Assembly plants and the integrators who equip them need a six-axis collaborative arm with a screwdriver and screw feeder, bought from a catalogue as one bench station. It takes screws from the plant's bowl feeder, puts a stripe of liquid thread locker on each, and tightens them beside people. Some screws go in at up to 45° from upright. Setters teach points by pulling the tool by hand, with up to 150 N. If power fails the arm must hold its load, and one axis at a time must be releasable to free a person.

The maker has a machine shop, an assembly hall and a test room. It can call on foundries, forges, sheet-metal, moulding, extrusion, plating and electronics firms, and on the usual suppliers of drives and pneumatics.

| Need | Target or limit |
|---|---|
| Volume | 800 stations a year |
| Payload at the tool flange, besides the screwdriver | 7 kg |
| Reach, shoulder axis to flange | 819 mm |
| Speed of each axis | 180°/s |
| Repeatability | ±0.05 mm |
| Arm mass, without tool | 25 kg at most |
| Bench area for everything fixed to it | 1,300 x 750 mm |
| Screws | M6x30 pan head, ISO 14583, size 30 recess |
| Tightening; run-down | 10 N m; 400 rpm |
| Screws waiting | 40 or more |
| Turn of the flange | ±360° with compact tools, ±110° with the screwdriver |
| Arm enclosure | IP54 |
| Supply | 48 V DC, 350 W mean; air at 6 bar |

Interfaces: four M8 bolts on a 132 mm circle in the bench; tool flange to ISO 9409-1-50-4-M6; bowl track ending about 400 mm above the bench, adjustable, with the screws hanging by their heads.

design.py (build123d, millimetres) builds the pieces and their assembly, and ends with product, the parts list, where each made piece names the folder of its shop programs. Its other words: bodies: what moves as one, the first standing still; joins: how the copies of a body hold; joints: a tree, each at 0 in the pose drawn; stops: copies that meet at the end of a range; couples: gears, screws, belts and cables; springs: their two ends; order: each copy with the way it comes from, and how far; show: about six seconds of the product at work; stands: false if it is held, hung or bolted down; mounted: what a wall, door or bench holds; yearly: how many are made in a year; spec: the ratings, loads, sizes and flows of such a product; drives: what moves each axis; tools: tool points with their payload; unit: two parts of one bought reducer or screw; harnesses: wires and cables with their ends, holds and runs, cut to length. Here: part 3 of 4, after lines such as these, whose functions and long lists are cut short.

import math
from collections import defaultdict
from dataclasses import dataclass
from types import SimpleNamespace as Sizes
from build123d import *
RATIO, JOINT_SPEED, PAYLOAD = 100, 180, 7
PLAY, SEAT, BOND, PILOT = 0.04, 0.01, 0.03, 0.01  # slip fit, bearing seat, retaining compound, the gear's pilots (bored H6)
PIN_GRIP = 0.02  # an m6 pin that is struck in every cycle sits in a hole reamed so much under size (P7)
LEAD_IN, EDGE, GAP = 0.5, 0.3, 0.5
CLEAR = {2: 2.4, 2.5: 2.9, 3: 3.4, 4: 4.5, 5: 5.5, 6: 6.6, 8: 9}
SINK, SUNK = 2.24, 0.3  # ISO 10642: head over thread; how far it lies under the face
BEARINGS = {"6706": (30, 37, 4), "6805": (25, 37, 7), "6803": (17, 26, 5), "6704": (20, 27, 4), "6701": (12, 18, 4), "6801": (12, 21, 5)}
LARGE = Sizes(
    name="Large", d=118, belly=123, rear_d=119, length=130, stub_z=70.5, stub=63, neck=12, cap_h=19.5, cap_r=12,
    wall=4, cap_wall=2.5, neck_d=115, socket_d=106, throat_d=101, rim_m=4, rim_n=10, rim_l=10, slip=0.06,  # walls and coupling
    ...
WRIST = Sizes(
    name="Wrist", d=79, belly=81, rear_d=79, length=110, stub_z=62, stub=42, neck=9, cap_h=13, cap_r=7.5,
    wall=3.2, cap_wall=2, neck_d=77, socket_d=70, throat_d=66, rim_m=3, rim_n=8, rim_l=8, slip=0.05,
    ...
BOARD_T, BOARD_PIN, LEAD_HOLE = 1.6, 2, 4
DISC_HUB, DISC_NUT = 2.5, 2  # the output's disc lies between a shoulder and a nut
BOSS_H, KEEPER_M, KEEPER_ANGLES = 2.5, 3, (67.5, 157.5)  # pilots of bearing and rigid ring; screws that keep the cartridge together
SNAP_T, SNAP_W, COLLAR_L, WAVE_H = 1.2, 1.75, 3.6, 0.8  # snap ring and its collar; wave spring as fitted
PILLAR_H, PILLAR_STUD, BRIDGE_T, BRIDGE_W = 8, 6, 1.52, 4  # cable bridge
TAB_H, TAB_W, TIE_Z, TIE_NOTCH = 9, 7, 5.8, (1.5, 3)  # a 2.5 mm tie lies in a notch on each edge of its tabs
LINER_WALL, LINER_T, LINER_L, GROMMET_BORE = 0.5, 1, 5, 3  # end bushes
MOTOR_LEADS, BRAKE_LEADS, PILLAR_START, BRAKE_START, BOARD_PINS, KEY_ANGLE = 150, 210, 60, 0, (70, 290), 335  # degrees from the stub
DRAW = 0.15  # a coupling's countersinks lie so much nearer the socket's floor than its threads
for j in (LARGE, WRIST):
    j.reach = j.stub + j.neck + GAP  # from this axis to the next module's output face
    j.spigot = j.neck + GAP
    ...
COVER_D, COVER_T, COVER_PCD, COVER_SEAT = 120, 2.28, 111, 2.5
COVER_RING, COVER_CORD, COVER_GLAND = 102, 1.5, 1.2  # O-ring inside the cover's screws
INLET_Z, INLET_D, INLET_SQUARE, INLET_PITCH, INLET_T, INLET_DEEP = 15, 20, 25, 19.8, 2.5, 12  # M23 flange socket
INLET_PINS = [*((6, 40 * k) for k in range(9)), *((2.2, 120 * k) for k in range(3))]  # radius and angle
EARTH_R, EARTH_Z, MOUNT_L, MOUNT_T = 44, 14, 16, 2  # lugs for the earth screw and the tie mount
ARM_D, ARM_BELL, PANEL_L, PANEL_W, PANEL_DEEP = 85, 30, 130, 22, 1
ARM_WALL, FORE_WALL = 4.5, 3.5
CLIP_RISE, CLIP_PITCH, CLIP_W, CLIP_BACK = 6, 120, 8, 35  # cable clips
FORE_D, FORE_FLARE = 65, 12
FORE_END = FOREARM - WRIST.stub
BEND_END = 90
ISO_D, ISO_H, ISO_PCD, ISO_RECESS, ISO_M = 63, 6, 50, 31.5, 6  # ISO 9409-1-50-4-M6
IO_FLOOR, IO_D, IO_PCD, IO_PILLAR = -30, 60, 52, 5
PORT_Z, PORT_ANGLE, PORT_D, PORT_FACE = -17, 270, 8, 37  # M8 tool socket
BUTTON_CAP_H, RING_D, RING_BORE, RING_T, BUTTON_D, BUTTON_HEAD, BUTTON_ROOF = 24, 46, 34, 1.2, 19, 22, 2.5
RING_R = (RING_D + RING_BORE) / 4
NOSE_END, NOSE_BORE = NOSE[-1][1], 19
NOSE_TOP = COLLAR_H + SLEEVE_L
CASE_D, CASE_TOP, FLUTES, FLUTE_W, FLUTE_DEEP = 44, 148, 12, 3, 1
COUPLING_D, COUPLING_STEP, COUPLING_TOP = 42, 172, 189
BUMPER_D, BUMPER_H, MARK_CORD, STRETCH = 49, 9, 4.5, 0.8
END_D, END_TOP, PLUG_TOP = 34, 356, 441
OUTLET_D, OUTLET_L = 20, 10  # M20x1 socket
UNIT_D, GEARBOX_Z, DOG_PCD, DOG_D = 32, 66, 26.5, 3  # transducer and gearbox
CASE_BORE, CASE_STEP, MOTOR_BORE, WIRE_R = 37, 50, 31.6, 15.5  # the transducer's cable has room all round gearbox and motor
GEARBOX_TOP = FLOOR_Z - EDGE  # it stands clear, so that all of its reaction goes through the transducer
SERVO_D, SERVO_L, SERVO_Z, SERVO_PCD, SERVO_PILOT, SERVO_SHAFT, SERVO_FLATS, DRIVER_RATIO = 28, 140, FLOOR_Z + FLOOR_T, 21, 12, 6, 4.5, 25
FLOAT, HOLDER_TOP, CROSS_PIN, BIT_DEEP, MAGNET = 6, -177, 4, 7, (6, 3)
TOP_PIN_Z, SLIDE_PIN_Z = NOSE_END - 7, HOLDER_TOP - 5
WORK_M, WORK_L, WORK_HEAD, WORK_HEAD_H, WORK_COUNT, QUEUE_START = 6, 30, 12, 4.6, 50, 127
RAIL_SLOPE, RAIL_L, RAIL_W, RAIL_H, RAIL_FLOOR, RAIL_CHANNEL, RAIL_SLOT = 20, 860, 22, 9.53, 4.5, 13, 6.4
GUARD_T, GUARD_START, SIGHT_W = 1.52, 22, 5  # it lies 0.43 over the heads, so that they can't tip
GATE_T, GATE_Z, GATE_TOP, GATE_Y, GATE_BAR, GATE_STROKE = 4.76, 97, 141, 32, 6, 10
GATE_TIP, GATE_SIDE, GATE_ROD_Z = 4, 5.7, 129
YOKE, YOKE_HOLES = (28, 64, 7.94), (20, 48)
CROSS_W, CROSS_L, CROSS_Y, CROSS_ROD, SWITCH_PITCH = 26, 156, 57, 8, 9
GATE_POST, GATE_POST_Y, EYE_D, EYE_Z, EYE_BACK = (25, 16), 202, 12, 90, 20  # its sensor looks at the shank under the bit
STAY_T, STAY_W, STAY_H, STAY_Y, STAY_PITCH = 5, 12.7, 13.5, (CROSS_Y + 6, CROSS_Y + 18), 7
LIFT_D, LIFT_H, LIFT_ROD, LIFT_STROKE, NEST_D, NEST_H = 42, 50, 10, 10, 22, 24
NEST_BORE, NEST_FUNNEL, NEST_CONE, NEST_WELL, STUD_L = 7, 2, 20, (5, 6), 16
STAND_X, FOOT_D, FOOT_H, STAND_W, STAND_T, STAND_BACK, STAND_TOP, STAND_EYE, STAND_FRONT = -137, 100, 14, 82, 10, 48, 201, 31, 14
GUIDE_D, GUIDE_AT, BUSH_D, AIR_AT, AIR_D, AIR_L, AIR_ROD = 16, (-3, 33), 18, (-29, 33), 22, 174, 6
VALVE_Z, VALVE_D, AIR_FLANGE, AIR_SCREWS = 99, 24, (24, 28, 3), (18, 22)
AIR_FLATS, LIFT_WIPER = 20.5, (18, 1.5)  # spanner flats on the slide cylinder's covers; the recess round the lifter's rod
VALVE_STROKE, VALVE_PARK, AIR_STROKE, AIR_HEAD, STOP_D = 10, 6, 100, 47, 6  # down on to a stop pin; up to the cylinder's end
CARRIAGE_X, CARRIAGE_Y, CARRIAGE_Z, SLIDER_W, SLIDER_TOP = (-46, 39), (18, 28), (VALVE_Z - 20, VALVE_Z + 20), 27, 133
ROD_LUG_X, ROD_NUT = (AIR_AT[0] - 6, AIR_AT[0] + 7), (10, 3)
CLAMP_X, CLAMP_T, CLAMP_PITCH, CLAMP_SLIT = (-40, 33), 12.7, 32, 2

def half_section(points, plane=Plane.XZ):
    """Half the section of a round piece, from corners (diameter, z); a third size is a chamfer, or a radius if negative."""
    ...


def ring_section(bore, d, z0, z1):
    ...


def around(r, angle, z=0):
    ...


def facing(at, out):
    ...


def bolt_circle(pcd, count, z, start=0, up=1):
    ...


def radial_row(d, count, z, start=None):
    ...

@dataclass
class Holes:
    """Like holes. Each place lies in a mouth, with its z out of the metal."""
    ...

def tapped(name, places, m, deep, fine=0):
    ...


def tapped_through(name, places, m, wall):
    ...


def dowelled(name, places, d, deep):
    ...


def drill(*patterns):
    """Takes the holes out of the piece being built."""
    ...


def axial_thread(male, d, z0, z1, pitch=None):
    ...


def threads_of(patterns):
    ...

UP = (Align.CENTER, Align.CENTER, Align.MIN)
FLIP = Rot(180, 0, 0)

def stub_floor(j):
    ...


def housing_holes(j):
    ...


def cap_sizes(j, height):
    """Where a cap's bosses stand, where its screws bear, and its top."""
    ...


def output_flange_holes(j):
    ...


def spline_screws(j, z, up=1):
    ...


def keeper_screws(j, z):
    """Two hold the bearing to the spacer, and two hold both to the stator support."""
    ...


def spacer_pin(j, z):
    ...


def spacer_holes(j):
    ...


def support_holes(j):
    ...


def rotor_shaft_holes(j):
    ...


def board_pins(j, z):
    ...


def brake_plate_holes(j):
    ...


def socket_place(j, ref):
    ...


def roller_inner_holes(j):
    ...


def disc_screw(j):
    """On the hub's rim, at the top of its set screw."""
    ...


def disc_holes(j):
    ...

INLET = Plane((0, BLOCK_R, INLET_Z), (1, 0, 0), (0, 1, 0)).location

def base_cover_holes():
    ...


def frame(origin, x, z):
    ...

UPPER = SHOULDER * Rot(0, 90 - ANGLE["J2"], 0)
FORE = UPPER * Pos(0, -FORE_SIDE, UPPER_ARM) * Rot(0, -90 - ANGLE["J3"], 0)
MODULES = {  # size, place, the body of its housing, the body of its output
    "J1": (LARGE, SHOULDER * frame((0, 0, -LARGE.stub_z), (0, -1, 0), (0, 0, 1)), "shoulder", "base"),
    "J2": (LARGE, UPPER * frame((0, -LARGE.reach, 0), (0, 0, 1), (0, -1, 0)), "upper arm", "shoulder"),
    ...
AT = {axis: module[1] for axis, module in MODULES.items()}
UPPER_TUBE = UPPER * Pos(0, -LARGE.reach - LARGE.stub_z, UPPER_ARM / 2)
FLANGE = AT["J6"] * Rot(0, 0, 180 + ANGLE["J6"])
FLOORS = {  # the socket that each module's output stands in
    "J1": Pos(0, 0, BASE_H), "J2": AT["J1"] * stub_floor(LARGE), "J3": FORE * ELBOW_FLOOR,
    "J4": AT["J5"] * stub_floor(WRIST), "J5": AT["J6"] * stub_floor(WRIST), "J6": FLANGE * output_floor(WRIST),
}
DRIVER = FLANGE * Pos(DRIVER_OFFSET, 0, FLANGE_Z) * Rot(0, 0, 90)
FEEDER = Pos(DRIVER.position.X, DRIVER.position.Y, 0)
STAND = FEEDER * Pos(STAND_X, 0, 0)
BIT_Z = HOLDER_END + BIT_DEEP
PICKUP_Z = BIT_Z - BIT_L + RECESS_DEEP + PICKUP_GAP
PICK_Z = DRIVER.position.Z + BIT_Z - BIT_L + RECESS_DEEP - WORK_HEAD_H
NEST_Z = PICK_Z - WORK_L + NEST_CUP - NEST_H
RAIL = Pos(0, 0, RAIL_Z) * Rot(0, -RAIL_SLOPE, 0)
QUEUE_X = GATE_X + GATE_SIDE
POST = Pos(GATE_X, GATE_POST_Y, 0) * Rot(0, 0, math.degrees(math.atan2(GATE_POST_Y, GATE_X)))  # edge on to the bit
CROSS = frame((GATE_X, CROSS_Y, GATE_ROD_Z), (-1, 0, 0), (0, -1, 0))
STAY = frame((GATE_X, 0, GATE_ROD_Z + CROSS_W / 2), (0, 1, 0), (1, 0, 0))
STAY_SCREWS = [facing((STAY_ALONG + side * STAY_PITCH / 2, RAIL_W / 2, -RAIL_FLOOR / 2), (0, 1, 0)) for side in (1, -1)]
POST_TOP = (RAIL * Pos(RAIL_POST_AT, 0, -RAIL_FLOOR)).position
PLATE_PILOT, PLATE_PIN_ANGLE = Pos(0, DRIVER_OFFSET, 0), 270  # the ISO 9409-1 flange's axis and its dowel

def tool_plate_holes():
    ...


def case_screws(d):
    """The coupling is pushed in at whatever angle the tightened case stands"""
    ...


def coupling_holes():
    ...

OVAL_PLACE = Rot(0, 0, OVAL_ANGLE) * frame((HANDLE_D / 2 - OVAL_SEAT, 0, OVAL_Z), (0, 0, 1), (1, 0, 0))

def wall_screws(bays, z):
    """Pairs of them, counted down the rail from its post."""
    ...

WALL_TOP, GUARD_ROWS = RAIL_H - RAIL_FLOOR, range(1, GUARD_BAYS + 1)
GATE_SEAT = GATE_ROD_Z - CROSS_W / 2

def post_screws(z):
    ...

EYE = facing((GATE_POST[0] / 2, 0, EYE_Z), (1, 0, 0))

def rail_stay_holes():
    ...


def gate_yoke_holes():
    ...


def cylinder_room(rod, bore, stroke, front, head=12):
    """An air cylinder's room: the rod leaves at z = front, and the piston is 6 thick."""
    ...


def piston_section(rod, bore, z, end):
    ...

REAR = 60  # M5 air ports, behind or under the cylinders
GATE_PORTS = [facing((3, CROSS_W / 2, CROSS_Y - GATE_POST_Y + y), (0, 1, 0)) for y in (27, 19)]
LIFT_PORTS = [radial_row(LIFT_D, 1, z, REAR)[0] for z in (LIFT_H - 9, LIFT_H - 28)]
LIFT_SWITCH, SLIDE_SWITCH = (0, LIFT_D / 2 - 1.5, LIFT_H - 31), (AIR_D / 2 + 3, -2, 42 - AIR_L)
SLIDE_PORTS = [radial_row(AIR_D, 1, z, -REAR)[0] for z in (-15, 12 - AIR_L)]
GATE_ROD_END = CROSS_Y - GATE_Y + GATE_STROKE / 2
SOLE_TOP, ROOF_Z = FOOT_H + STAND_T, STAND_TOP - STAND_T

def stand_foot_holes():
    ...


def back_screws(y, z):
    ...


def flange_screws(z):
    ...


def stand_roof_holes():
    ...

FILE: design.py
def make_stand_roof():
    with BuildPart() as piece:
        with BuildSketch(Plane.XY.offset(ROOF_Z)) as plan:
            with Locations((0, STAND_FRONT)):
                Rectangle(STAND_W, STAND_BACK - STAND_FRONT, align=(Align.CENTER, Align.MIN))
            fillet(plan.vertices().group_by(Axis.Y)[0], 6)
        extrude(amount=STAND_T)
        with Locations((*GUIDE_AT, ROOF_Z)):
            Cylinder(GUIDE_D / 2, STAND_T, mode=Mode.SUBTRACT)
        drill(*stand_roof_holes())
    return piece.part


def stand_back_holes():
    places = [p for z in (FOOT_H, ROOF_Z) for p in back_screws(STAND_BACK + STAND_T, z + STAND_T / 2)]
    return [Holes("plate screws", places, CLEAR[4], STAND_T + GAP, counter=(7.5, 2.5)),
            dowelled("stop pin", [facing((GUIDE_AT[0], STAND_BACK + STAND_T, CARRIAGE_Z[0] - VALVE_STROKE - STOP_D / 2), (0, 1, 0))], STOP_D - PIN_GRIP, STAND_T + GAP)]


def make_stand_back():
    with BuildPart() as piece:
        with Locations((0, STAND_BACK + STAND_T / 2, FOOT_H)):
            Box(STAND_W, STAND_T, STAND_TOP - FOOT_H, align=UP)
        drill(*stand_back_holes())
    return piece.part


def make_guide_rod():
    with BuildPart() as piece:
        revolve(half_section([(0, 0), (GUIDE_D - 0.02, 0, LEAD_IN), (GUIDE_D - 0.02, ROOF_Z - FOOT_H - EDGE, LEAD_IN), (0, ROOF_Z - FOOT_H - EDGE)]), Axis.Z)
    return piece.part


def make_guide_bush():
    with BuildPart() as piece:
        revolve(ring_section(GUIDE_D + PLAY, BUSH_D + 0.02, 0, 20), Axis.Z)
    return piece.part


def clamp_screws(y):
    return [facing((x, y, VALVE_Z + side * CLAMP_PITCH / 2), (0, -1, 0)) for x in CLAMP_X for side in (1, -1)]


def carriage_holes():
    return [
        tapped_through("clamp threads", clamp_screws(CARRIAGE_Y[0]), 4, CARRIAGE_Y[1] - CARRIAGE_Y[0]),
        tapped("rod thread", [Pos(*AIR_AT, SLIDER_TOP)], AIR_ROD, 14),
        dowelled("bush bore", [Pos(*GUIDE_AT, SLIDER_TOP)], BUSH_D, SLIDER_TOP - CARRIAGE_Z[0] + GAP),
    ]


def slider_plan():
    """The slider with the piston rod's lug beside it."""
    with BuildSketch() as plan:
        with Locations((ROD_LUG_X[0], CARRIAGE_Y[0])):
            Rectangle(GUIDE_AT[0] + SLIDER_W / 2 - ROD_LUG_X[0], STAND_BACK - 1 - CARRIAGE_Y[0], align=Align.MIN)
    return plan.sketch


def slider_gap():
    width = GUIDE_AT[0] - SLIDER_W / 2 - ROD_LUG_X[1]
    with BuildSketch(Plane.XY.offset(CARRIAGE_Z[1])) as gap:
        with Locations((ROD_LUG_X[1] + width / 2, GUIDE_AT[1])):
            SlotOverall(STAND_BACK, width, rotation=90)
    return gap.sketch


def make_carriage():
    slider = slider_plan()
    with BuildPart() as piece:
        with BuildSketch(Plane.XY.offset(CARRIAGE_Z[0])) as plan:
            with Locations((CARRIAGE_X[0], CARRIAGE_Y[0])):
                Rectangle(CARRIAGE_X[1] - CARRIAGE_X[0], CARRIAGE_Y[1] - CARRIAGE_Y[0], align=Align.MIN)
            add(slider)
            fillet(plan.vertices().group_by(Axis.Y)[1].sort_by(Axis.X)[1:3], 7)
        extrude(amount=CARRIAGE_Z[1] - CARRIAGE_Z[0])
        extrude(Pos(0, 0, CARRIAGE_Z[1]) * slider, SLIDER_TOP - CARRIAGE_Z[1])
        extrude(slider_gap(), SLIDER_TOP - CARRIAGE_Z[1], mode=Mode.SUBTRACT)
        drill(*carriage_holes())
    return piece.part


def valve_clamp_holes():
    return [Holes("clamp screws", [facing((side * CLAMP_PITCH / 2, CARRIAGE_Y[0], 0), (0, 1, 0)) for side in (1, -1)], CLEAR[4], 2 * CARRIAGE_Y[0] + GAP)]


def make_valve_clamp():
    with BuildPart() as piece:
        with BuildSketch():
            RectangleRounded(CARRIAGE_Z[1] - CARRIAGE_Z[0] + 2, 2 * CARRIAGE_Y[0], 1.5)
            Circle(VALVE_D / 2, mode=Mode.SUBTRACT)
            Rectangle(VALVE_D, CLAMP_SLIT, align=(Align.MIN, Align.CENTER), mode=Mode.SUBTRACT)
        extrude(amount=CLAMP_T / 2, both=True)
        drill(*valve_clamp_holes())
    return piece.part


def make_dispenser():
    """Its z runs back from the screw's axis."""
    with BuildPart() as piece:
        revolve(half_section([(0, 20), (4, 20), (4, 25), (9, 25), (9, 37), (VALVE_D, 55, -8), (VALVE_D, 184), (26, 184), (26, 292, -4), (8, 292), (8, 327), (5, 327), (5, 295), (0, 295)]), Axis.Z)
        with BuildSketch(Plane.XY.offset(184)):
            SlotOverall(46, 29)
        extrude(amount=4)
    return piece.part


def make_needle():
    with BuildPart() as piece:
        revolve(half_section([(0.6, WORK_M / 2 + 0.6), (1.5, WORK_M / 2 + 0.6), (4.4, 18), (6, 20), (6, 25), (3.98, 25), (3.98, 19.5), (2.8, 18)]), Axis.Z)
    return piece.part


def make_slide_cylinder():
    """Its z runs down from the stand's roof."""
    with BuildPart() as piece:
        revolve(half_section([(0, -AIR_L), (AIR_D, -AIR_L, 1), (AIR_D, 24 - AIR_L), (AIR_D - 2, 24 - AIR_L), (AIR_D - 2, -28), (AIR_D, -28), (AIR_D, 0), (16 - PLAY, 0),
                              (16 - PLAY, STAND_T, LEAD_IN), (0, STAND_T)]), Axis.Z)
        Box(AIR_FLATS, AIR_FLATS, 2 * AIR_L, mode=Mode.INTERSECT)
        with BuildSketch():
            RectangleRounded(*AIR_FLANGE[:2], 2)
            with GridLocations(*AIR_SCREWS, 2, 2):
                Circle(CLEAR[2.5] / 2, mode=Mode.SUBTRACT)
        extrude(amount=-AIR_FLANGE[2])
        with Locations(SLIDE_SWITCH):  # two-point switch
            Box(11, 9, 22)
        with Locations((AIR_D / 2, -2, -30)):  # throttle
            Box(6, 8, 20)
        with Locations(facing((AIR_D / 2 + 8, -2, 33 - AIR_L), (1, 0, 0)), facing((AIR_D / 2, -2, -37), (1, 0, 0))):
            Cylinder(1.5, 12, align=UP)
        with Locations(*SLIDE_PORTS):
            Hole(2.5, 2.5)
        revolve(cylinder_room(AIR_ROD, 16, AIR_STROKE, STAND_T, AIR_HEAD), Axis.Z, mode=Mode.SUBTRACT)
    return piece.part


SLIDE_ROD_END = STAND_TOP - SLIDER_TOP + 12


def make_slide_piston():
    with BuildPart() as piece:
        revolve(piston_section(AIR_ROD, 16, STAND_T - AIR_HEAD - AIR_STROKE + VALVE_PARK, SLIDE_ROD_END), Axis.Z)
    return piece.part


# ================================================================ Copies, joins and order of assembly
# "glue" on metal is retaining compound. Socket cap screws are class 12.9. All threads but the caps' get thread locker,
# which also seals the tapped holes of the grease room; each spigot stands on flange sealant,
# and each drive board on thermal paste; these films aren't drawn
PLACES, BODIES, JOINS, ORDER = defaultdict(list), defaultdict(list, base=[]), [], []


def point(place, *at):
    return list((place * Pos(*at)).position)


def way(place, *along):
    return list((place * Pos(*(along or (0, 0, 1)))).position - place.position)


def fit(piece, place, body):
    PLACES[piece].append(place)
    BODIES[body].append(f"{piece}-{len(PLACES[piece])}")
    return BODIES[body][-1]


def put(steps, copies, source=None, travel=150):
    steps.append({"put": [copies] if isinstance(copies, str) else copies, **({"from": source, "travel": travel} if source else {})})
    return copies


def group(name, steps, into, source, travel=150):
    ORDER.append({"group": name, "steps": steps})
    put(into, "@" + name, source, travel)


def join(first, second, how):
    JOINS.append([first, second, how])


def screws(steps, piece, base, places, body, travel=150):
    """A set of screws that all go in from one side."""
    return put(steps, [fit(piece, base * p, body) for p in places], way(base * places[0]), travel)


def bearing(steps, code, place, source, outer, inner):
    """outer, inner: the copy that holds the ring, its body, and how, unless it only slides in."""
    rings = [fit(f"Bearing {code} {name}", place, seat[1]) for name, seat in (("outer", outer), ("inner", inner))]
    for ring, (seat, _, *how) in zip(rings, (outer, inner)):
        if how:
            join(ring, seat, *how)
    put(steps, rings, source)


def key_pin(steps, j, floor, spigot, body):
    place = floor * radial_row(j.socket_d - 2 * j.pin, 1, j.key_z, 0)[0]
    join(put(steps, fit(f"Dowel {j.pin}x{2 * j.pin}", place, body), way(place), 20), spigot, "press")


def couple(j, floor, body):
    for p in radial_row(j.neck_d - 2 * (SUNK - DRAW), j.rim_n, j.neck / 2):
        screws(ORDER, f"Flat screw M{j.rim_m}x{j.rim_l}", floor, [p], body, 20)
    ORDER.append({"put": [fit(f"{j.name} band", floor, body)], "in_place": "opened"})


def link(name, place, source, j, floors):
    steps = []
    tube = put(steps, fit(name, place, name.lower()))
    for floor in floors:
        key_pin(steps, j, floor, tube, name.lower())
    group(name.lower(), steps, ORDER, source)

def module(axis):
    """Builds one joint aside, and gives the copies that are named again later."""
    j, at, fixed, turned = MODULES[axis]
    spun, out = f"{axis} rotor", FLOORS[axis] * Pos(0, 0, j.spigot)
    rear, front, c = way(at), way(at, 0, 0, -1), Sizes(steps=[])

    def part(name, body):
        return fit(f"{j.name} {name}", out if body == turned else at, body)

    output = []
    c.flange = put(output, part("output flange", turned))
    c.tube = put(output, part("hollow shaft", turned), rear)
    join(c.tube, c.flange, "glue")  # it sets with the flange screwed down, so that the shaft lies unbent in its bearing
    key_pin(output, j, FLOORS[axis], c.flange, turned)
    bush = "Flange grommet" if axis == "J6" else f"{j.name} end bush"
    join(put(output, fit(bush, out * Pos(0, 0, -j.web) * FLIP, turned), front), c.flange, "press")

    drive, shaft = [], part("rotor shaft", spun)
    support = put(drive, part("stator support", fixed))
    put(drive, fit(f"{j.name} wave spring", at * Pos(0, 0, j.wave_z), fixed), front)
    bearing(drive, j.front, at * Pos(0, 0, j.front_z), front, (support, fixed), (shaft, spun, "press"))
    join(put(drive, fit(f"{j.name} shaft seal", at * Pos(0, 0, j.gear_l + 4) * FLIP, fixed), front), support, "press")
    put(drive, shaft, front)
    c.rotor = put(drive, part("rotor", spun), rear)
    c.stator = put(drive, part("stator", fixed), rear)
    join(c.rotor, shaft, "glue")
    join(c.stator, support, "glue")
    plate = put(drive, part("brake plate", fixed), rear)
    screws(drive, f"Screw M{j.m}x{j.plate_screw}", at, bolt_circle(j.plate_pcd, 3, j.plate_z), fixed)
    for pin in screws(drive, f"Dowel {BOARD_PIN}x{3 * BOARD_PIN}", at, board_pins(j, j.board_z - 2 * BOARD_PIN), fixed):
        join(pin, plate, "press")
    bearing(drive, j.rear, at * Pos(0, 0, j.rear_z), rear, (plate, fixed), (shaft, spun, "press"))
    ring = fit(f"{j.name} snap ring", at * Pos(0, 0, j.plate_z), spun)
    join(put(drive, ring, rear), shaft, "snap")
    join(put(drive, fit(f"{j.name} inner seal", at * Pos(0, 0, j.hub_z + j.inner_seal[2]) * FLIP, spun), front), shaft, "press")
    bearing(drive, j.inner, at * Pos(0, 0, j.nose_z), front, (shaft, spun, "glue"), (c.tube, turned))  # the outer ring spins, and is the fast one
    c.cam = put(drive, part("wave generator", spun), front)
    screws(drive, f"Screw M{j.m}x{j.hub_screw}", at, bolt_circle(j.hub_pcd, 4, j.hub_z - j.cam_web, 45, up=-1), spun)

    # The gear makers' order: the rigid ring goes over the round cup in full view, and the cam comes last.
    gear, cartridge, (short, long) = [], [], keeper_screws(j, j.roller_z)
    race, _, c.cup = put(gear, [part("roller inner ring", turned), part("roller outer ring", fixed), part("flexspline", turned)])
    join(*screws(gear, f"Dowel {j.pin}x{3 * j.pin}", out, bolt_circle(j.out_pcd, 1, 2 * j.pin, 180 / j.out_n, up=-1), turned), race, "press")
    spacer = put(gear, part("gear spacer", fixed), rear)
    screws(gear, f"Screw M{KEEPER_M}x{j.keepers[0]}", at, short, fixed)
    join(*screws(gear, f"Dowel {j.pin}x{3 * j.pin}", at, spacer_pin(j, j.spline_z - 1.5 * j.pin), fixed), spacer, "press")
    put(gear, part("circular spline", fixed), rear)
    screws(gear, f"Screw M{j.spline_m}x{j.spline_screw}", at, spline_screws(j, j.hub_z), fixed)
    group(f"{axis} gear", gear, cartridge, None)
    # The cam is turned in slowly by the rotor's free tail. An even drag over a full turn proves the mesh centred; only then the brake goes on.
    group(f"{axis} motor", drive, cartridge, rear)
    screws(cartridge, f"Screw M{KEEPER_M}x{j.keepers[1]}", at, long, fixed)
    c.brake, _ = put(cartridge, [part("brake", fixed), part("brake disc", spun)], rear)
    screws(cartridge, f"Screw M{j.m}x{j.brake_screw}", at, bolt_circle(j.brake_pcd, 3, j.brake_end, BRAKE_START), fixed)
    disc = at * Rot(0, 0, KEY_ANGLE) * Pos(0, 0, j.disc_z) * FLIP
    put(cartridge, fit(f"{j.name} motor encoder disc", disc, spun), rear)
    screws(cartridge, "Disc screw", disc, disc_screw(j), spun, 6)

    c.housing = put(c.steps, part("housing", fixed))
    pin = put(c.steps, fit(f"Dowel {j.pin}x{3 * j.pin}", at * Pos(around(j.gear_pcd / 2, j.pin_angle, j.ledge_z + j.pin + GAP)) * FLIP, fixed), front)
    join(pin, c.housing, "press")
    group(f"{axis} cartridge", cartridge, c.steps, front)
    screws(c.steps, f"Screw M{j.gear_m}x{j.gear_screw}", at, bolt_circle(j.gear_pcd, j.gear_n, j.roller_z, up=-1), fixed)
    join(put(c.steps, fit(f"{j.name} output seal", at * Pos(0, 0, GAP), fixed), front), c.housing, "press")
    group(f"{axis} output", output, c.steps, front)  # a fitting cone takes the shaft's thread and shoulder through the inner seal
    screws(c.steps, f"Screw M{j.out_m}x{j.out_l}", out, bolt_circle(j.out_pcd, j.out_n, -j.web, up=-1), turned)
    c.board = put(c.steps, fit(f"{j.name} drive board", at * Pos(0, 0, j.board_z), fixed), rear)
    screws(c.steps, f"{j.name} pillar", at, bolt_circle(j.plate_pcd, 3, j.board_top, PILLAR_START), fixed)
    put(c.steps, fit(f"{j.name} output encoder disc", out * Pos(0, 0, j.tube_step), turned), rear)
    put(c.steps, fit(f"{j.name} disc nut", out * Pos(0, 0, j.tube_step + DISC_HUB), turned), rear)
    join(put(c.steps, fit(f"{j.name} end bush", at * Pos(0, 0, j.tube_top), turned), rear), c.tube, "press")
    c.bridge = put(c.steps, fit(f"{j.name} cable bridge", at * Pos(0, 0, j.bridge_z), fixed), rear)
    screws(c.steps, "Screw M3x6" if j is LARGE else "Wrist pillar", at, bolt_circle(j.plate_pcd, 3, j.bridge_z + BRIDGE_T, PILLAR_START), fixed)
    return c


def mount(axis, source):
    BUILT[axis] = module(axis)
    group(axis + " module", BUILT[axis].steps, ORDER, source)


def clip(piece, place, tube):
    join(put(ORDER, fit(piece, place, tube.lower()), way(place), 200), tube + "-1", "glue")


def close_cap(axis):
    j, at, body, _ = MODULES[axis]
    rear, top = way(at), at * Pos(0, 0, j.length + BUTTON_CAP_H)
    ORDER.append({"put": [fit(f"{j.name} O-ring", at * Pos(0, 0, j.groove_z), body)], "in_place": "opened"})
    if axis == "J6":
        steps = []
        put(steps, fit("Button cap", at, body))
        put(steps, fit("Button", top, body), rear)
        put(steps, fit("Button nut", top * Pos(0, 0, -BUTTON_ROOF), body), way(at, 0, 0, -1))
        join(put(steps, fit("Light ring", top, body), rear), "Button cap-1", "glue")
        group("button cap", steps, ORDER, rear, 60)
    else:
        put(ORDER, fit(f"{j.name} cap", at, body), rear, 60)
    screws(ORDER, f"{j.name} sealing screw", at, bolt_circle(j.cap_pcd, 3, cap_sizes(j, 0)[1], j.cap_start), body, 60)


def build_arm():
    above, below = [0, 0, 1], [0, 0, -1]
    put(ORDER, fit("Base", Pos(), "base"))
    put(ORDER, fit("Tie mount", Pos(-EARTH_R, 0, EARTH_Z), "base"), above)
    screws(ORDER, "Screw M3x8", Pos(), [Pos(-EARTH_R, 0, EARTH_Z + MOUNT_T)], "base")
    put(ORDER, fit("Base socket", INLET, "base"), way(INLET))
    screws(ORDER, "Screw M2.5x8", INLET * Pos(0, 0, INLET_T), list(GridLocations(INLET_PITCH, INLET_PITCH, 2, 2)), "base")
    screws(ORDER, "Earth screw", Pos(), [Pos(EARTH_R, 0, EARTH_Z + 0.8)], "base")
    mount("J1", above)
    couple(LARGE, FLOORS["J1"], "base")
    mount("J2", way(AT["J2"]))
    couple(LARGE, FLOORS["J2"], "shoulder")
    link("Upper arm", UPPER_TUBE, way(UPPER), LARGE, [AT[axis] * stub_floor(LARGE) for axis in ("J2", "J3")])
    couple(LARGE, AT["J2"] * stub_floor(LARGE), "upper arm")
    for z in (-CLIP_PITCH / 2, CLIP_PITCH / 2):
        clip("Arm clip", UPPER_TUBE * Pos(0, ARM_WALL - ARM_D / 2, z), "Upper arm")
    mount("J3", way(UPPER))
    couple(LARGE, AT["J3"] * stub_floor(LARGE), "upper arm")
    link("Forearm", FORE, way(FORE, 0, 1, 0), WRIST, [AT["J4"] * stub_floor(WRIST)])
    couple(LARGE, FLOORS["J3"], "forearm")
    clip("Forearm clip", FORE * frame((FORE_END - CLIP_BACK, FORE_D / 2 - FORE_WALL, 0), above, (1, 0, 0)), "Forearm")
    mount("J4", way(FORE, 1, 0, 0))
    couple(WRIST, AT["J4"] * stub_floor(WRIST), "forearm")
    mount("J5", way(AT["J4"], 0, 0, -1))
    couple(WRIST, FLOORS["J4"], "wrist 1")
    mount("J6", way(AT["J5"], 0, 0, -1))
    couple(WRIST, FLOORS["J5"], "wrist 2")
    steps, port = [], FLANGE * radial_row(2 * PORT_FACE, 1, PORT_Z, PORT_ANGLE)[0]
    put(steps, fit("Tool flange", FLANGE, "flange"))
    screws(steps, "Short pillar", FLANGE, bolt_circle(IO_PCD, 3, IO_FLOOR, PILLAR_START), "flange")
    put(steps, fit("Tool board", FLANGE * Pos(0, 0, IO_FLOOR + IO_PILLAR), "flange"), above)
    screws(steps, "Screw M2.5x5", FLANGE, bolt_circle(IO_PCD, 3, IO_FLOOR + IO_PILLAR + BOARD_T, PILLAR_START), "flange")
    put(steps, fit("Tool socket", port, "flange"), way(port))
    group("tool flange", steps, ORDER, below)
    couple(WRIST, FLOORS["J6"], "flange")
    for axis in MODULES:
        close_cap(axis)
    cover = Pos(0, 0, COVER_SEAT - COVER_T)
    put(ORDER, fit("Cover O-ring", Pos(0, 0, COVER_SEAT + COVER_GLAND - COVER_CORD / 2), "base"), below)
    put(ORDER, fit("Base cover", cover, "base"), below)
    screws(ORDER, "Flat screw M3x8", cover, base_cover_holes()[0].places, "base")


def build_screwdriver():
    above, below, steps = way(DRIVER), way(DRIVER, 0, 0, -1), []
    lock, bolts = tool_plate_holes()
    dowel, = bolt_circle(ISO_PCD, 1, 6.5, PLATE_PIN_ANGLE, up=-1)
    join(put(ORDER, fit("Dowel 6x16", DRIVER * PLATE_PILOT * dowel, "flange"), below), "Tool flange-1", "press")
    put(ORDER, fit("Tool plate", DRIVER, "flange"), below)
    screws(ORDER, "Screw M6x16", DRIVER * Pos(0, 0, bolts.counter[1]), bolts.places, "flange")

    nose = put(steps, fit("Nose", DRIVER, "flange"))
    spindle = fit("Spindle", DRIVER, "spindle")
    seats = (nose, "flange", "press"), (spindle, "spindle", "press")
    bearing(steps, "6801", DRIVER * Pos(0, 0, NOSE_END), below, *seats)
    put(steps, spindle, above, 220)
    bearing(steps, "6801", DRIVER * Pos(0, 0, NOSE_TOP - BEARINGS["6801"][2]), above, *seats)
    chuck = put(steps, fit("Chuck", DRIVER, "spindle"), below)
    put(steps, fit("Bit spring", DRIVER * Pos(0, 0, HOLDER_TOP), "spindle"), below)
    holder = put(steps, fit("Bit holder", DRIVER, "bit"), below)
    for z in (TOP_PIN_Z, SLIDE_PIN_Z):
        join(put(steps, fit("Dowel 4x20", DRIVER * facing((-10, 0, z), (1, 0, 0)), "spindle"), way(DRIVER, 1, 0, 0)), chuck, "press")
    join(put(steps, fit("Bit magnet", DRIVER * Pos(0, 0, BIT_Z), "bit"), below), holder, "glue")
    join(put(steps, fit("Bit", DRIVER * Pos(0, 0, BIT_Z), "bit"), below), "Bit magnet-1", "magnet")
    tip = []
    sleeve = put(tip, fit("Bit sleeve", DRIVER, "bit"))
    join(put(tip, fit("Pickup magnet", DRIVER * Pos(0, 0, PICKUP_Z), "bit"), below), sleeve, "glue")
    group("bit sleeve", tip, steps, below)
    group("nose", steps, ORDER, below, 80)
    put(ORDER, fit("Collar", DRIVER, "flange"), above)
    screws(ORDER, "Lock screw", DRIVER, lock.places, "flange", 40)
    put(ORDER, fit("Gear case", DRIVER, "flange"), above)  # tightened on the collar with 60 Nm; each locks the other
    put(ORDER, fit("Torque transducer", DRIVER, "flange"), above, 200)
    put(ORDER, [fit("Gearbox case", DRIVER, "flange"), fit("Gearbox carrier", DRIVER, "spindle"), fit("Gearbox sun", DRIVER, "driver rotor")], above, 200)

    steps = []
    put(steps, fit("Coupling", DRIVER, "flange"))
    put(steps, [fit("Servo stator", DRIVER, "flange"), fit("Servo rotor", DRIVER, "driver rotor")], above)
    screws(steps, "Flat screw M3x12", DRIVER * Pos(0, 0, SUNK), coupling_holes()[1].places, "flange")
    group("servo", steps, ORDER, above)
    for p in case_screws(CASE_D - 2 * SUNK):
        screws(ORDER, "Flat screw M3x10", DRIVER, [p], "flange", 12)
    put(ORDER, fit("Handle", DRIVER, "flange"), above)
    for name, z in (("Bumper ring", COUPLING_TOP), ("Marker ring", COUPLING_TOP + BUMPER_H)):
        ORDER.append({"put": [ring := fit(name, DRIVER * Pos(0, 0, z), "flange")], "in_place": "opened"})
        join(ring, "Handle-1", "press")
    join(put(ORDER, fit("Handle cover", DRIVER * OVAL_PLACE, "flange"), way(DRIVER * OVAL_PLACE), 20), "Handle-1", "glue")
    put(ORDER, fit("End fitting", DRIVER, "flange"), above)
    put(ORDER, fit("Cable fitting", DRIVER * Pos(0, 0, END_TOP), "flange"), above)


def build_feeder():
    above, below, near, far, steps, track = [0, 0, 1], [0, 0, -1], [0, -1, 0], [0, 1, 0], [], []
    join(put(ORDER, fit("Picked screw", FEEDER * Pos(0, 0, PICK_Z), "bit"), below), "Pickup magnet-1", "magnet")
    rail = put(track, fit("Rail", FEEDER * RAIL, "base"))
    put(track, fit("Rail guard", FEEDER * RAIL * Pos(0, 0, WALL_TOP), "base"), way(RAIL))
    screws(track, "Screw M2x6", FEEDER * RAIL, wall_screws(GUARD_ROWS, WALL_TOP + GUARD_T), "base")
    put(track, fit("Rail post", FEEDER * Pos(POST_TOP.X, 0, 0), "base"), below)
    screws(track, "Screw M2.5x16", FEEDER * RAIL, wall_screws([0], WALL_TOP + GUARD_T), "base")
    group("track", track, ORDER, below, 60)

    gate, cylinder, post = FEEDER * Pos(QUEUE_X, -GATE_STROKE / 2, GATE_Z), FEEDER * CROSS, FEEDER * POST
    fingers = [gate * Rot(0, 0, turn) * frame((-GATE_SIDE - GATE_T / 2, 0, 0), far, (1, 0, 0)) for turn in (0, 180)]
    put(steps, fit("Gate post", post, "base"))
    screws(steps, "Pick sensor", post, [EYE], "base")
    put(steps, [fit("Gate cylinder", cylinder, "base"), fit("Gate piston", cylinder, "gate")], above)
    screws(steps, "Screw M5x30", post, post_screws(GATE_SEAT + CROSS_W - 6), "base")
    put(steps, fit("Gate finger", fingers[0], "gate"), near)
    screws(steps, "Screw M2.5x12", cylinder, [Pos(0, 0, GATE_ROD_END + GATE_BAR)], "gate")
    put(steps, fit("Gate yoke", gate, "gate"), below)
    put(steps, fit("Gate finger", fingers[1], "gate"), near)
    screws(steps, "Screw M2.5x12", gate * Pos(0, 0, -YOKE[2]), [p * FLIP for p in gate_yoke_holes()[0].places], "gate")
    put(steps, fit("Rail stay", FEEDER * STAY, "base"), above)
    screws(steps, "Flat screw M3x10", FEEDER * STAY * Pos(0, -SUNK), rail_stay_holes()[0].places, "base")
    group("escapement", steps, ORDER, far, 60)
    screws(ORDER, "Screw M2.5x12", FEEDER * RAIL * Pos(0, STAY_T), STAY_SCREWS, "base", 20)
    for along in range(QUEUE_START, QUEUE_START + WORK_COUNT * WORK_HEAD, WORK_HEAD):
        join(put(ORDER, fit("Queued screw", FEEDER * RAIL * Pos(along, 0, 0), "base"), way(RAIL, 1, 0, 0), RAIL_L + WORK_HEAD - along), rail, "rests")

    steps = []
    put(steps, [fit("Lift cylinder", FEEDER, "base"), fit("Lift piston", FEEDER, "lifter")])
    screws(steps, "Nest stud", FEEDER, [Pos(0, 0, NEST_Z + STUD_L - 9)], "lifter")
    put(steps, fit("Nest", FEEDER * Pos(0, 0, NEST_Z), "lifter"), above)
    group("lifter", steps, ORDER, below, 20)

    steps, slide, valve = [], [], FEEDER * frame((0, 0, VALVE_Z), (0, 0, 1), (-1, 0, 0))
    (back, stop), (foot, *_) = stand_back_holes(), stand_foot_holes()
    put(steps, fit("Stand foot", STAND, "base"))
    put(steps, fit("Stand sole", STAND, "base"), above)
    screws(steps, "Screw M4x12", STAND * Pos(0, 0, foot.counter[1]), foot.places, "base")
    put(steps, fit("Guide rod", STAND * Pos(*GUIDE_AT, SOLE_TOP - STAND_T / 2), "base"), above)
    carriage = put(slide, fit("Carriage", STAND, "carriage"))
    for z, source in ((CARRIAGE_Z[0], below), (SLIDER_TOP - 20, above)):
        join(put(slide, fit("Guide bush", STAND * Pos(*GUIDE_AT, z), "carriage"), source), carriage, "press")
    group("carriage", slide, steps, above)
    put(steps, fit("Stand roof", STAND, "base"), above)
    put(steps, fit("Stand back", STAND, "base"), far)
    screws(steps, "Screw M4x16", STAND * Pos(0, -back.counter[1], 0), back.places, "base")
    join(*screws(steps, f"Dowel {STOP_D}x16", STAND * Pos(0, -16, 0), stop.places, "base"), "Stand back-1", "press")
    air, top = [], STAND * Pos(*AIR_AT, STAND_TOP) * FLIP
    put(air, [fit("Slide cylinder", top, "base"), fit("Slide piston", top, "carriage")])
    put(air, fit("Rod nut", STAND * Pos(*AIR_AT, SLIDER_TOP), "carriage"), below)
    group("slide cylinder", air, steps, above)
    screws(steps, "Screw M2.5x8", STAND, flange_screws(STAND_TOP + AIR_FLANGE[2]), "base", 12)
    clamps = put(steps, [fit("Valve clamp", STAND * frame((x, 0, VALVE_Z), above, (1, 0, 0)), "carriage") for x in CLAMP_X], near)
    put(steps, fit("Dispenser", valve, "carriage"), [-1, 0, 0], 220)
    screws(steps, "Screw M4x45", STAND, clamp_screws(-CARRIAGE_Y[0]), "carriage")
    join(put(steps, fit("Needle", valve, "carriage"), [1, 0, 0]), "Dispenser-1", "press")
    for clamp in clamps:
        join("Dispenser-1", clamp, "clamp")
    group("dispenser stand", steps, ORDER, [-1, 0, 0])


BUILT = {}
build_arm()
build_screwdriver()
build_feeder()


def placed(piece, shape):
    return [place * shape for place in PLACES[piece]]


# ================================================================ Wiring
# Three rails come from the cabinet through the base socket, with a common return:
# +48V, the bridges: 12 A lasting (7.3 A mean), 40 A for 2 s, 15 A fuse; three AWG20 pairs up to J3, and from its 5 A fuse F1 one AWG18 pair to the wrists.
#   With F1 at its rating that pair's return carries 6.7 A; the wire bears 7.2 A in its bundle (9.4 at PTFE's limit), and its contacts 8.5.
#   The cabinet's brake chopper lies on the arm's side of its contactor and holds 54 V; each drive board has a suppressor diode.
# +24V, never switched, 1.1 A, 2 A fuse: controllers, CAN and encoders by a 5 V converter and 3.3 V (0.1 A) on each board; the M8 socket, 0.6 A behind a PTC.
# SAFE, 24 V from the safety relay, 1.6 A, 2 A fuse: the only supply of the six brakes and, by 12 V converters, of the gate drivers.
# The stop button makes the servos brake; after 0.5 s at most the relay drops SAFE and the contactor, whatever the firmware does (category 1).
# The cabinet's hold-to-run key gives SAFE without +48V, so that one brake at a time can be opened to free a person.
# CAN runs from board to board as a twisted pair, and ends in 120 ohms on the tool board.
# Each motor and its thermistor: socket J3. Each brake: Q1, socket J4. Encoders: U41 and U42; U5 keeps the count of turns while the brakes hold.
# Button and light ring (5 V, 0.1 A, switched by Q2): J6's board, socket J5. The screwdriver's servo and transducer: its own controller, by its top connector.
# The feeder's three cylinders: 6 bar from 5/2 valves under the bench, which the stop button vents. Their switches and the screw sensor: the cabinet's inputs.
# Cabinet, valves, bowl feeder, the screwdriver's outer cable and the dispenser's feed line are the plant's: the paths end at their connectors
FLEX = "AWG{} PTFE flex {}".format  # fine strands, lying loose in the joints so that they slide as they twist
CAN_H, CAN_L = ("CANH", "white", 0.05), ("CANL", "blue", 0.05)
CAN_PAIR = {"kind": "2xAWG28 twisted pair PTFE torsion cable", "d": 1.4}  # 120 ohms: two cores of 0.7 at a 15 mm lay, with no jacket; a full turn of a joint changes the lay by an eighth
FINE_PAIR = {"kind": "2xAWG30 twisted pair PTFE torsion cable", "d": 1}  # for the full turns of J5: two thin-walled cores of 0.5, 120 ohms too
HEAVY = {"amps": 8.5}  # Micro-Fit contacts for AWG18; two of a plug's six carry that current
LENGTHS = {  # between ends and holds
    "Socket tail": [80], "Earth": [90], "Base bus": [LARGE.bows[0], 240, 45], "Shoulder bus": [LARGE.bows[0], 230, LARGE.bows[1]],
    "Upper arm bus": [LARGE.bows[1], 135, 125, 135, LARGE.bows[1]], "Forearm bus": [LARGE.bows[0], 425, 90, WRIST.bows[1]],
    "Wrist 1 bus": [WRIST.bows[0], 175, WRIST.bows[1]], "Wrist 2 bus": [WRIST.bows[0], 180, WRIST.bows[1]], "Flange bus": [WRIST.bows[0], 120, 9],
    "Cap leads": [75], "Light ring": [80], "Tool socket leads": [24], "Servo phases": [120], "Servo angle sensor": [120], "Transducer leads": [260, 132],
    "Gate hose A": [118], "Gate hose B": [118], "Lift hose A": [66], "Lift hose B": [45], "Slide hose A": [240], "Slide hose B": [390],
    "Gate switch cable": [120], "Pick sensor cable": [110], "Lift switch cable": [22], "Slide switch cable": [190, 180],
}
LENGTHS |= {f"{axis} {unit} leads": [length] for axis, (j, *_) in MODULES.items() for unit, length in zip(("motor", "brake"), j.leads)}
WRIST_FUSE = 5
THREADED = {"fitted_in_place": True}  # the crimped contacts pass first, and go into their housing after


def socket(axis, ref):
    return {"board": BUILT[axis].board, "ref": ref, "keyed": "J1 and J2 are wired alike, so either will do; the others differ in size"}


def leads(on, place, at, out, row, by="lead", pitch=2):
    return {"on": on, "by": by, "at": point(place, *at), "out": way(place, *out), "row": way(place, *row), "pitch": pitch}


def harness(name, after, first, second, path, wires=(), cable=None, **run):
    """path: points and holds. wires: net, size and amps, pin for pin."""
    lengths = iter(LENGTHS[name])
    via, holds = ["a", next(lengths)], {}
    for stop in path:
        if isinstance(stop, dict):
            holds[key := f"hold {len(holds) + 1}"] = stop
            via += [key, next(lengths)]
        else:
            via.append(stop)
    rows = [[net, f"a.{k}", f"b.{k}", size, amps] for k, (net, size, amps) in enumerate(wires, 1)]
    inside = {"cables": [{**cable, "from": "a", "to": "b"}]} if cable else {"wires": rows}
    return {"name": name, "after": after, "ends": {"a": first, "b": second}, "holds": holds, "runs": [{"via": [*via, "b"], **run}], **inside}


def bus_harness(name, after, first, second, path, wires, pins=None, twists=True, pair=CAN_PAIR):
    """CAN goes as a pair. pins: at the first end, if they differ. Where it twists in a joint, a loose braid covers it and goes on under both holds."""
    laid = harness(name, after, first, second, path)
    rows = [(*wire, pins[k - 1] if pins else k, k) for k, wire in enumerate(wires, 1)]
    laid["wires"] = [[net, f"a.{a}", f"b.{b}", size, amps] for net, size, amps, a, b in rows if "CAN" not in net]
    laid["cables"] = [{**pair, "from": "a", "to": "b", "cores": [[net, str(a), str(b), colour, amps] for net, colour, amps, a, b in rows if "CAN" in net]}]
    if twists:
        via = laid["runs"][0]["via"]
        start, end = via.index("hold 1"), via.index("hold 2")
        laid["runs"] = [via[:start + 1], {"via": via[start:end + 1], "cover": "braid"}, via[end:]]
    return laid


def clips(piece):
    return [{"by": f"{piece}-{n}", "at": point(at, 0, CLIP_RISE, 0), "along": way(at)} for n, at in enumerate(PLACES[piece], 1)]


def over_board(axis, ref, x, y, high=24.5):
    """The top of the bow between a socket and another place over the board."""
    j, at = MODULES[axis][:2]
    plug = socket_place(j, ref).position
    return point(at, (x + plug.X) / 2, (y + plug.Y) / 2, j.board_z + high)


def tie(axis, x, y, **when):
    j, at = MODULES[axis][:2]
    return {"tie": BUILT[axis].bridge, "at": point(at, x, y, j.bridge_z + TIE_Z), "along": way(at), **when}


def through_shaft(axis, ref="J1", **when):
    """From a socket to the bridge's middle tab, down the hollow shaft and out of the output flange."""
    j, at = MODULES[axis][:2]
    return [over_board(axis, ref, 0, 0), tie(axis, 0, 0, **when), point(at, 0, 0, j.gear_l), point(at, 0, 0, -j.spigot)]


def through_stub(axis, **when):
    """From the stub through its window, past the board's flat to the bridge's outer tab, and to socket J2."""
    j, at = MODULES[axis][:2]
    x, y = j.board_flat + GAP + j.bundle / 2, j.pass_y
    return [point(at, j.stub - 4, y / 3, j.stub_z + 8), point(at, j.support_d / 2 + j.bundle / 2, y, j.plate_z + 4), tie(axis, x, y, **when), over_board(axis, "J2", x, y)]


def bus_wires(pairs, gauge, amps, joints):
    """amps: of +48V, behind F1 all that the fuse lets through; joints: how many are fed through this bus."""
    logic, safe = round(0.62 + 0.08 * joints, 2), round(0.27 * joints, 2)
    return [*[("+48V", FLEX(gauge, "red"), round(amps / pairs, 2))] * pairs, ("+24V", FLEX(22, "orange"), logic), CAN_H,
            *[("GND", FLEX(gauge, "black"), round((amps + logic + safe) / pairs, 2))] * pairs, ("SAFE", FLEX(22, "yellow"), safe), CAN_L]


def base_wiring():
    """The socket comes with its leads; they are plugged to the bus through the base's open underside, and the pair is tied under the mount."""
    wires, bar = bus_wires(3, 20, 12, 6), MOUNT_L - EARTH_R
    pair = {"on": "Tie mount-1", "by": "Micro-Fit 2x5", "at": [bar, 0, EARTH_Z - 4.2], "row": [1, 0, 0]}
    inlet = {"on": "Base socket-1", "by": "lead", "at": point(INLET, 0, 0, -INLET_DEEP), "out": way(INLET, 0, 0, -1),
             "pins": {str(k): point(INLET, *around(r, angle, -INLET_DEEP)) for k, (r, angle) in enumerate(INLET_PINS[:11], 1)}}
    tail = bus_harness("Socket tail", "Base socket-1", inlet, {**pair, "out": [0, 1, 0], **THREADED}, [], wires, twists=False)
    tail["ends"]["earth"] = {"on": "Base-1", "by": "ring M4", "at": [EARTH_R, 0, EARTH_Z], "out": [-1, 0, 0], "row": [0, 0, 1]}
    tail["runs"].append(["a", *LENGTHS["Earth"], [6, 48, INLET_Z], [17, 25, INLET_Z], [17, 6, INLET_Z], "earth"])
    tail["wires"].append(["PE", "a.11", "earth.1", "AWG16 silicone green-yellow"])
    mount = {"tie": "Tie mount-1", "at": [bar, 0, EARTH_Z + MOUNT_T + LARGE.bundle / 2], "along": [0, 1, 0]}
    path = [*through_shaft("J1"), [4, 18, 26], [bar / 2, 33, 24], [bar, 18, 21], mount]
    return [tail, bus_harness("Base bus", "@J1 module", socket("J1", "J1") | THREADED, {**pair, "out": [0, -1, 0], "mates": "Socket tail.b"}, path, wires)]


def bus():
    elbow, wrist, hand = {"after": "@J3 module"}, {"after": "@J4 module"}, AT["J6"]
    shut = {"after": "@tool flange"}  # the slack for plugging the tool board is drawn back through the grommet as the flange goes on
    upper_way = [*reversed(through_stub("J2")), *clips("Arm clip"), *through_stub("J3", **elbow)]
    fore_way = [*through_shaft("J3", "J5"), point(FORE, 15, -25, 0), point(FORE, BEND_END, 10, 0), *clips("Forearm clip"), *through_stub("J4", **wrist)]
    fused = bus_wires(1, 18, WRIST_FUSE, 3)
    fused[0] = ("FUSED>+48V", *fused[0][1:])
    grommet = {"by": "Flange grommet-1", "at": point(hand, 0, 0, (LINER_L - LINER_T) / 2 - WRIST.web), "along": way(hand), **shut}
    tool = [("+24V", FLEX(24, "orange"), 0.62), ("GND", FLEX(24, "black"), 0.62), CAN_H, CAN_L]

    def across(name, axis, other, last, wires, pair=CAN_PAIR, **contacts):
        ends = [socket(*plug) | THREADED | contacts for plug in ((axis, "J1"), (other, "J2"))]
        return bus_harness(name, f"@{last} module", *ends, through_shaft(axis) + through_stub(other), wires, pair=pair)

    return [
        across("Shoulder bus", "J2", "J1", "J2", bus_wires(3, 20, 12, 5)),
        bus_harness("Upper arm bus", "Arm clip-2", socket("J2", "J2") | THREADED, socket("J3", "J2") | THREADED | elbow, upper_way, bus_wires(3, 20, 11, 4), twists=False),
        bus_harness("Forearm bus", "Forearm clip-1", socket("J3", "J5") | THREADED | HEAVY, socket("J4", "J2") | THREADED | HEAVY | wrist, fore_way, fused),
        across("Wrist 1 bus", "J4", "J5", "J5", bus_wires(1, 18, WRIST_FUSE, 2), **HEAVY),
        across("Wrist 2 bus", "J5", "J6", "J6", bus_wires(1, 18, WRIST_FUSE, 1), FINE_PAIR, **HEAVY),
        bus_harness("Flange bus", "@J6 module", socket("J6", "J1") | THREADED | shut, {"board": "Tool board-1", "ref": "J1"},
                    [*through_shaft("J6", **shut)[:-1], grommet], tool, pins=(2, 4, 3, 6)),
    ]


def joint_leads(axis):
    (j, at, *_), c = MODULES[axis], BUILT[axis]
    r, z = j.support_d / 2 + 0.5, j.stack_z + j.stack + j.turns / 2 + 0.5

    def past_board(angle, ref, high):
        x, y, _ = around(r, angle)
        return [point(at, x, y, j.board_z - 3), point(at, x, y, j.board_z + 6), over_board(axis, ref, x, y, high)]

    phases = [(net, FLEX(20 if j is LARGE else 22, colour), j.amps / j.strands) for net, colour in zip("UVW", ("yellow", "green", "blue"))]
    wires = [("TMOTOR", FLEX(26, "white"), 0.001), *phases, ("GND", FLEX(26, "black"), 0.001), *phases * (j.strands - 1)]
    winding = leads(c.stator, at, around(j.stator_d / 2 - 2, MOTOR_LEADS, z), around(1, MOTOR_LEADS), around(1, MOTOR_LEADS + 90), pitch=1.2)
    if j is LARGE:  # two rows
        winding["pins"] = {str(k + 1): point(at * Rot(0, 0, MOTOR_LEADS), j.stator_d / 2 - 2, 1.4 * (k % 4 - 1.5), z + 1.4 * (k // 4 - 0.5)) for k in range(len(wires))}
    coil = leads(c.brake, at, around(j.brake_d / 2, BRAKE_LEADS, j.plate_z + 4), around(1, BRAKE_LEADS), around(1, BRAKE_LEADS + 90))
    return [
        harness(f"{axis} motor leads", c.board, winding, socket(axis, "J3") | THREADED, past_board(MOTOR_LEADS, "J3", 24.5), wires),
        harness(f"{axis} brake leads", c.board, coil, socket(axis, "J4"), past_board(BRAKE_LEADS, "J4", 17), [("SAFE", FLEX(26, "red"), 0.25), ("BRAKE", FLEX(26, "black"), 0.25)]),
    ]


def hand_leads():
    at, roof, thin = AT["J6"], WRIST.length + BUTTON_CAP_H, "AWG28 silicone "
    lid = harness("Cap leads", "@J6 module", socket("J6", "J5") | THREADED, leads("Button-1", at, (0, 0, roof - 9), (0, 0, -1), (1, 0, 0)), [point(at, 8, 14, roof - 20)],
                  [("BUTTON", thin + "white", 0.01), ("GND", thin + "black", 0.01)])
    lid["ends"]["ring"] = leads("Light ring-1", at, (RING_R, 0, roof - RING_T), (0, 0, -1), (0, 1, 0), pitch=1)
    lid["runs"].append(["a", *LENGTHS["Light ring"], "ring"])
    lid["wires"] += [["+5V", "a.3", "ring.1", thin + "red", 0.1], ["LAMP", "a.4", "ring.2", thin + "blue", 0.1]]
    port = leads("Tool socket-1", FLANGE, around(PORT_FACE - 6, PORT_ANGLE, PORT_Z), around(-1, PORT_ANGLE), around(1, PORT_ANGLE + 90), pitch=0.8)
    colours = {"TOOL": "red", "IN1": "blue", "IN2": "green", "OUT1": "yellow", "OUT2": "pink", "IN3": "brown", "IN4": "white", "GND": "grey"}
    tool = harness("Tool socket leads", "Tool socket-1", {"board": "Tool board-1", "ref": "J2", **THREADED}, port, [],
                   [(net, "AWG28 PTFE " + colour, 0.6 if net in ("TOOL", "GND") else 0.1) for net, colour in colours.items()])
    return [lid, tool]


def screwdriver_leads():
    top, cups, up, down, across = SERVO_Z + SERVO_L, END_TOP - OUTLET_L, (0, 0, 1), (0, 0, -1), (0, 1, 0)
    colours = ("red", "black", "green", "white")

    def connector(x):
        return leads("Cable fitting-1", DRIVER, (x, 0, cups), down, across, "solder", 2.5)

    def from_servo(name, start, pitch, x, size, amps, nets):
        wires = [(net, f"{size} {colour}", amps) for net, colour in zip(nets.split(), colours)]
        return harness(name, "@servo", leads("Servo stator-1", DRIVER, (start, 0, top), up, across, pitch=pitch), connector(x), [], wires, cover="twisted")

    # Its slack round the gearbox lets the coupling stand at any angle. The screen goes to the connector's shell.
    gearbox, motor = (UNIT_D + CASE_BORE) / 4, (SERVO_D + MOTOR_BORE) / 4
    path = [point(DRIVER, *around(gearbox, angle, z)) for angle, z in ((180, GEARBOX_Z - 8), (135, GEARBOX_Z + 12), (90, GEARBOX_Z + 22), (45, GEARBOX_Z + 32), (0, GEARBOX_TOP - 8))]
    path += [point(DRIVER, motor, 0, SERVO_Z + 5), {"by": "tape", "on": "Servo stator-1", "at": point(DRIVER, motor, 0, top - 10), "along": way(DRIVER)}]
    cable = {"kind": "3x0.05 screened PTFE cable", "d": 1.5, "cores": [[net, str(k), str(k), colours[k - 1], 0.02] for k, net in enumerate(("+15V", "AGND", "TORQUE"), 1)]}
    return [
        from_servo("Servo phases", -6, 2, -5, "AWG20 silicone", 4, "DU DV DW"),
        from_servo("Servo angle sensor", 2, 1.2, 0, "AWG28 silicone", 0.05, "+5V 0V SIN COS"),
        harness("Transducer leads", "@servo", leads("Torque transducer-1", DRIVER, (1 - UNIT_D / 2, 0, NOSE_TOP + 10), up, across, pitch=0.5), connector(5), path, cable=cable),
    ]


def through_bench(place):
    return {"by": "open", "at": [place.position.X, place.position.Y, 0], "out": [0, 0, 1]}

def air_hoses():
    """From each port, behind or under its cylinder, down through the bench."""
    rows = [("Gate", "@escapement", GATE_PORTS, [FEEDER * CROSS * port for port in GATE_PORTS]),
            ("Lift", "@lifter", LIFT_PORTS, [FEEDER * Pos(around(r, REAR)) for r in (62, 54)]),
            ("Slide", "@dispenser stand", SLIDE_PORTS, [STAND * Pos(AIR_AT) * Pos(around(r, REAR)) for r in (44, 52)])]
    return [harness(f"{name} hose {side}", after, {"on": f"{name} cylinder-1", "by": "fitting", "at": point(at := PLACES[f"{name} cylinder"][0] * port, 0, 0, 0), "out": way(at)},
                    through_bench(bench), [], cable={"kind": "PU hose 4x2.5 grey", "d": 4})
            for name, after, ports, places in rows for side, port, bench in zip("AB", ports, places)]


def sensor_cables():
    """Each comes with its sensor, and goes down through the bench beside the hoses."""
    gate, d = facing((-6, CROSS_W / 2, CROSS_Y - GATE_POST_Y + 19), (0, 1, 0)), 2.4
    behind = STAND * Pos(AIR_AT[0] + SLIDE_SWITCH[0], STAND_BACK + STAND_T + d / 2)
    tape = {"by": "tape", "on": "Stand back-1", "at": point(behind, 0, 0, ROOF_Z - 20), "along": [0, 0, 1]}
    rows = [("Gate switch", "@escapement", "Gate cylinder", gate, FEEDER * CROSS * gate),
            ("Pick sensor", "@escapement", "Pick sensor", Pos(0, 0, EYE_BACK), FEEDER * POST * Pos(55, 0)),
            ("Lift switch", "@lifter", "Lift cylinder", Pos(LIFT_SWITCH) * FLIP, FEEDER * Pos(0, LIFT_D / 2 + 7)),
            ("Slide switch", "@dispenser stand", "Slide cylinder", Pos(SLIDE_SWITCH) * facing((0, -4.5, 0), (0, -1, 0)), behind, tape)]
    return [harness(f"{name} cable", after, {"on": f"{piece}-1", "by": "lead", "at": point(at := PLACES[piece][0] * outlet, 0, 0, 0), "out": way(at)},
                    through_bench(bench), holds, cable={"kind": "4x0.08 PUR sensor cable grey", "d": d, "amps": 0.05})
            for name, after, piece, outlet, bench, *holds in rows]


HARNESSES = [*base_wiring(), *bus(), *(h for axis in MODULES for h in joint_leads(axis)), *hand_leads(), *screwdriver_leads(), *air_hoses(), *sensor_cables()]


ARM_GREY = "#606062"


def made(name, material, finish, holes=(), threads=(), **more):
    threads = [*threads_of(holes), *threads]
    return {name: {"folder": name.lower().replace(" ", "_"), "material": material, "finish": finish, **({"threads": threads} if threads else {}), **more}}


def bought(name, what, material, finish, grams, threads=(), **more):
    return {name: {"bought": what, "material": material, "finish": finish, "grams": grams, **({"threads": list(threads)} if threads else {}), **more}}


def pillar(name, j, height, stud):
    threads = [axial_thread(True, j.m, 0, -stud), axial_thread(False, j.m, height, height - min(8, height - 1))]
    return bought(name, f"hexagon spacer M{j.m}x{height}, male and female", "brass", "brass", round(height * j.pillar_af**2 * 0.007, 1), threads)


def module_pieces(j):
    n, g = j.name, j.grams
    gear = f"strain wave reducer size {j.gear}, {RATIO}:1, set without case: {j.spline_d} mm rigid ring, hollow cam, hollow cup on a {j.gear_d} mm crossed roller bearing"
    motor, brake = f"frameless servo motor {j.motor} with winding thermistor", f"spring-applied holding brake 24 V 6 W {j.brake}"
    disc = f"magnetic nonius encoder disc {j.disc_d} mm, 32 pole pairs, 19 bit, on a steel hub"
    return {
        **made(f"{n} housing", "aluminium A356", ARM_GREY + " paint", housing_holes(j)),
        **made(f"{n} cap", "PC-ABS", ARM_GREY + " plastic"),
        **made(f"{n} band", "rubber NBR", "#525254 rubber"),
        **made(f"{n} output flange", "aluminium 7075-T6", "aluminium", output_flange_holes(j)),
        **made(f"{n} hollow shaft", "stainless steel 420", "stainless steel", threads=[axial_thread(True, j.nut_m, j.tube_top, j.thread_z, j.nut_p)]),
        **made(f"{n} gear spacer", "aluminium 6061-T6", "aluminium", spacer_holes(j)),
        **made(f"{n} stator support", "aluminium 6061-T6", "aluminium", support_holes(j)),
        **made(f"{n} rotor shaft", "alloy steel 42CrMo4", "steel", rotor_shaft_holes(j)),
        **made(f"{n} brake plate", "aluminium 6061-T6", "aluminium", brake_plate_holes(j)),
        **made(f"{n} drive board", "FR4", "green"),
        **made(f"{n} cable bridge", "aluminium 5052-H32", "black paint"),
        **bought(f"{n} roller outer ring", gear, "steel", "steel", g.outer),
        **bought(f"{n} roller inner ring", gear, "steel", "steel", g.inner, threads_of(roller_inner_holes(j))),
        **bought(f"{n} circular spline", gear, "ductile iron", "blackened steel", g.spline),
        **bought(f"{n} flexspline", gear, "steel", "steel", g.cup),
        **bought(f"{n} wave generator", gear, "steel", "steel", g.cam),
        **bought(f"{n} stator", motor, "copper", "copper", g.stator),
        **bought(f"{n} rotor", motor, "steel", "nickel", g.rotor),
        **bought(f"{n} brake", brake, "steel", "blackened steel", g.brake),
        **bought(f"{n} brake disc", brake, "steel", "steel", g.lining),
        **bought(f"{n} motor encoder disc", f"{disc} bored {j.disc_seat}", "steel", "black", g.disc, threads_of(disc_holes(j))),
        **bought(f"{n} output encoder disc", f"{disc} bored {j.nut_m} with two flats", "steel", "black", g.out_disc),
        **bought(f"{n} disc nut", f"thin hexagon nut M{j.nut_m}x{j.nut_p}", "brass", "nickel", g.nut, [axial_thread(False, j.nut_m, 0, DISC_NUT, j.nut_p)]),
        **bought(f"{n} inner seal", "rotary shaft seal {}x{}x{} FKM".format(*j.inner_seal), "rubber FKM", "brown rubber", 1),
        **bought(f"{n} snap ring", f"shaft circlip without lugs SW {BEARINGS[j.rear][0]}", "spring steel", "blackened steel", 1, flexible=True),
        **bought(f"{n} wave spring", f"wave washer for a {BEARINGS[j.front][1]} mm bearing, free height 2, 25 N at {WAVE_H}", "spring steel", "steel", 0.5),
        **bought(f"{n} end bush", f"cable protection bush for a {j.tube_bore} mm bore", "acetal (POM)", "white plastic", 0.4),
        **bought(f"{n} shaft seal", f"rotary shaft seal {j.hub_d}x{j.hub_d + 10}x4 FKM", "rubber FKM", "brown rubber", round(j.hub_d / 9)),
        **bought(f"{n} output seal", "rotary shaft seal {}x{}x{} NBR".format(*j.seal), "rubber NBR", "black rubber", round(j.seal[0] / 9)),
        **bought(f"{n} sealing screw", f"socket head sealing screw M{j.m}x{j.cap_screw}, captive ring under the head", "stainless steel", "stainless steel", g.screw,
                 [axial_thread(True, j.m, 0, -j.cap_screw)]),
        **pillar(f"{n} pillar", j, PILLAR_H, PILLAR_STUD),
        f"{n} O-ring": {"bought": f"ORING {j.groove_d:g}x{j.cord}", "material": "rubber NBR"},
    }


def hinge(name, on, moves, place, axis, **more):
    return {"name": name, "type": "hinge", "on": on, "moves": moves, "at": list(place.position), "axis": axis, **more}


def slide(name, on, moves, at, axis, travel):
    return {"name": name, "type": "slide", "on": on, "moves": moves, "at": at, "axis": axis, "range": travel}
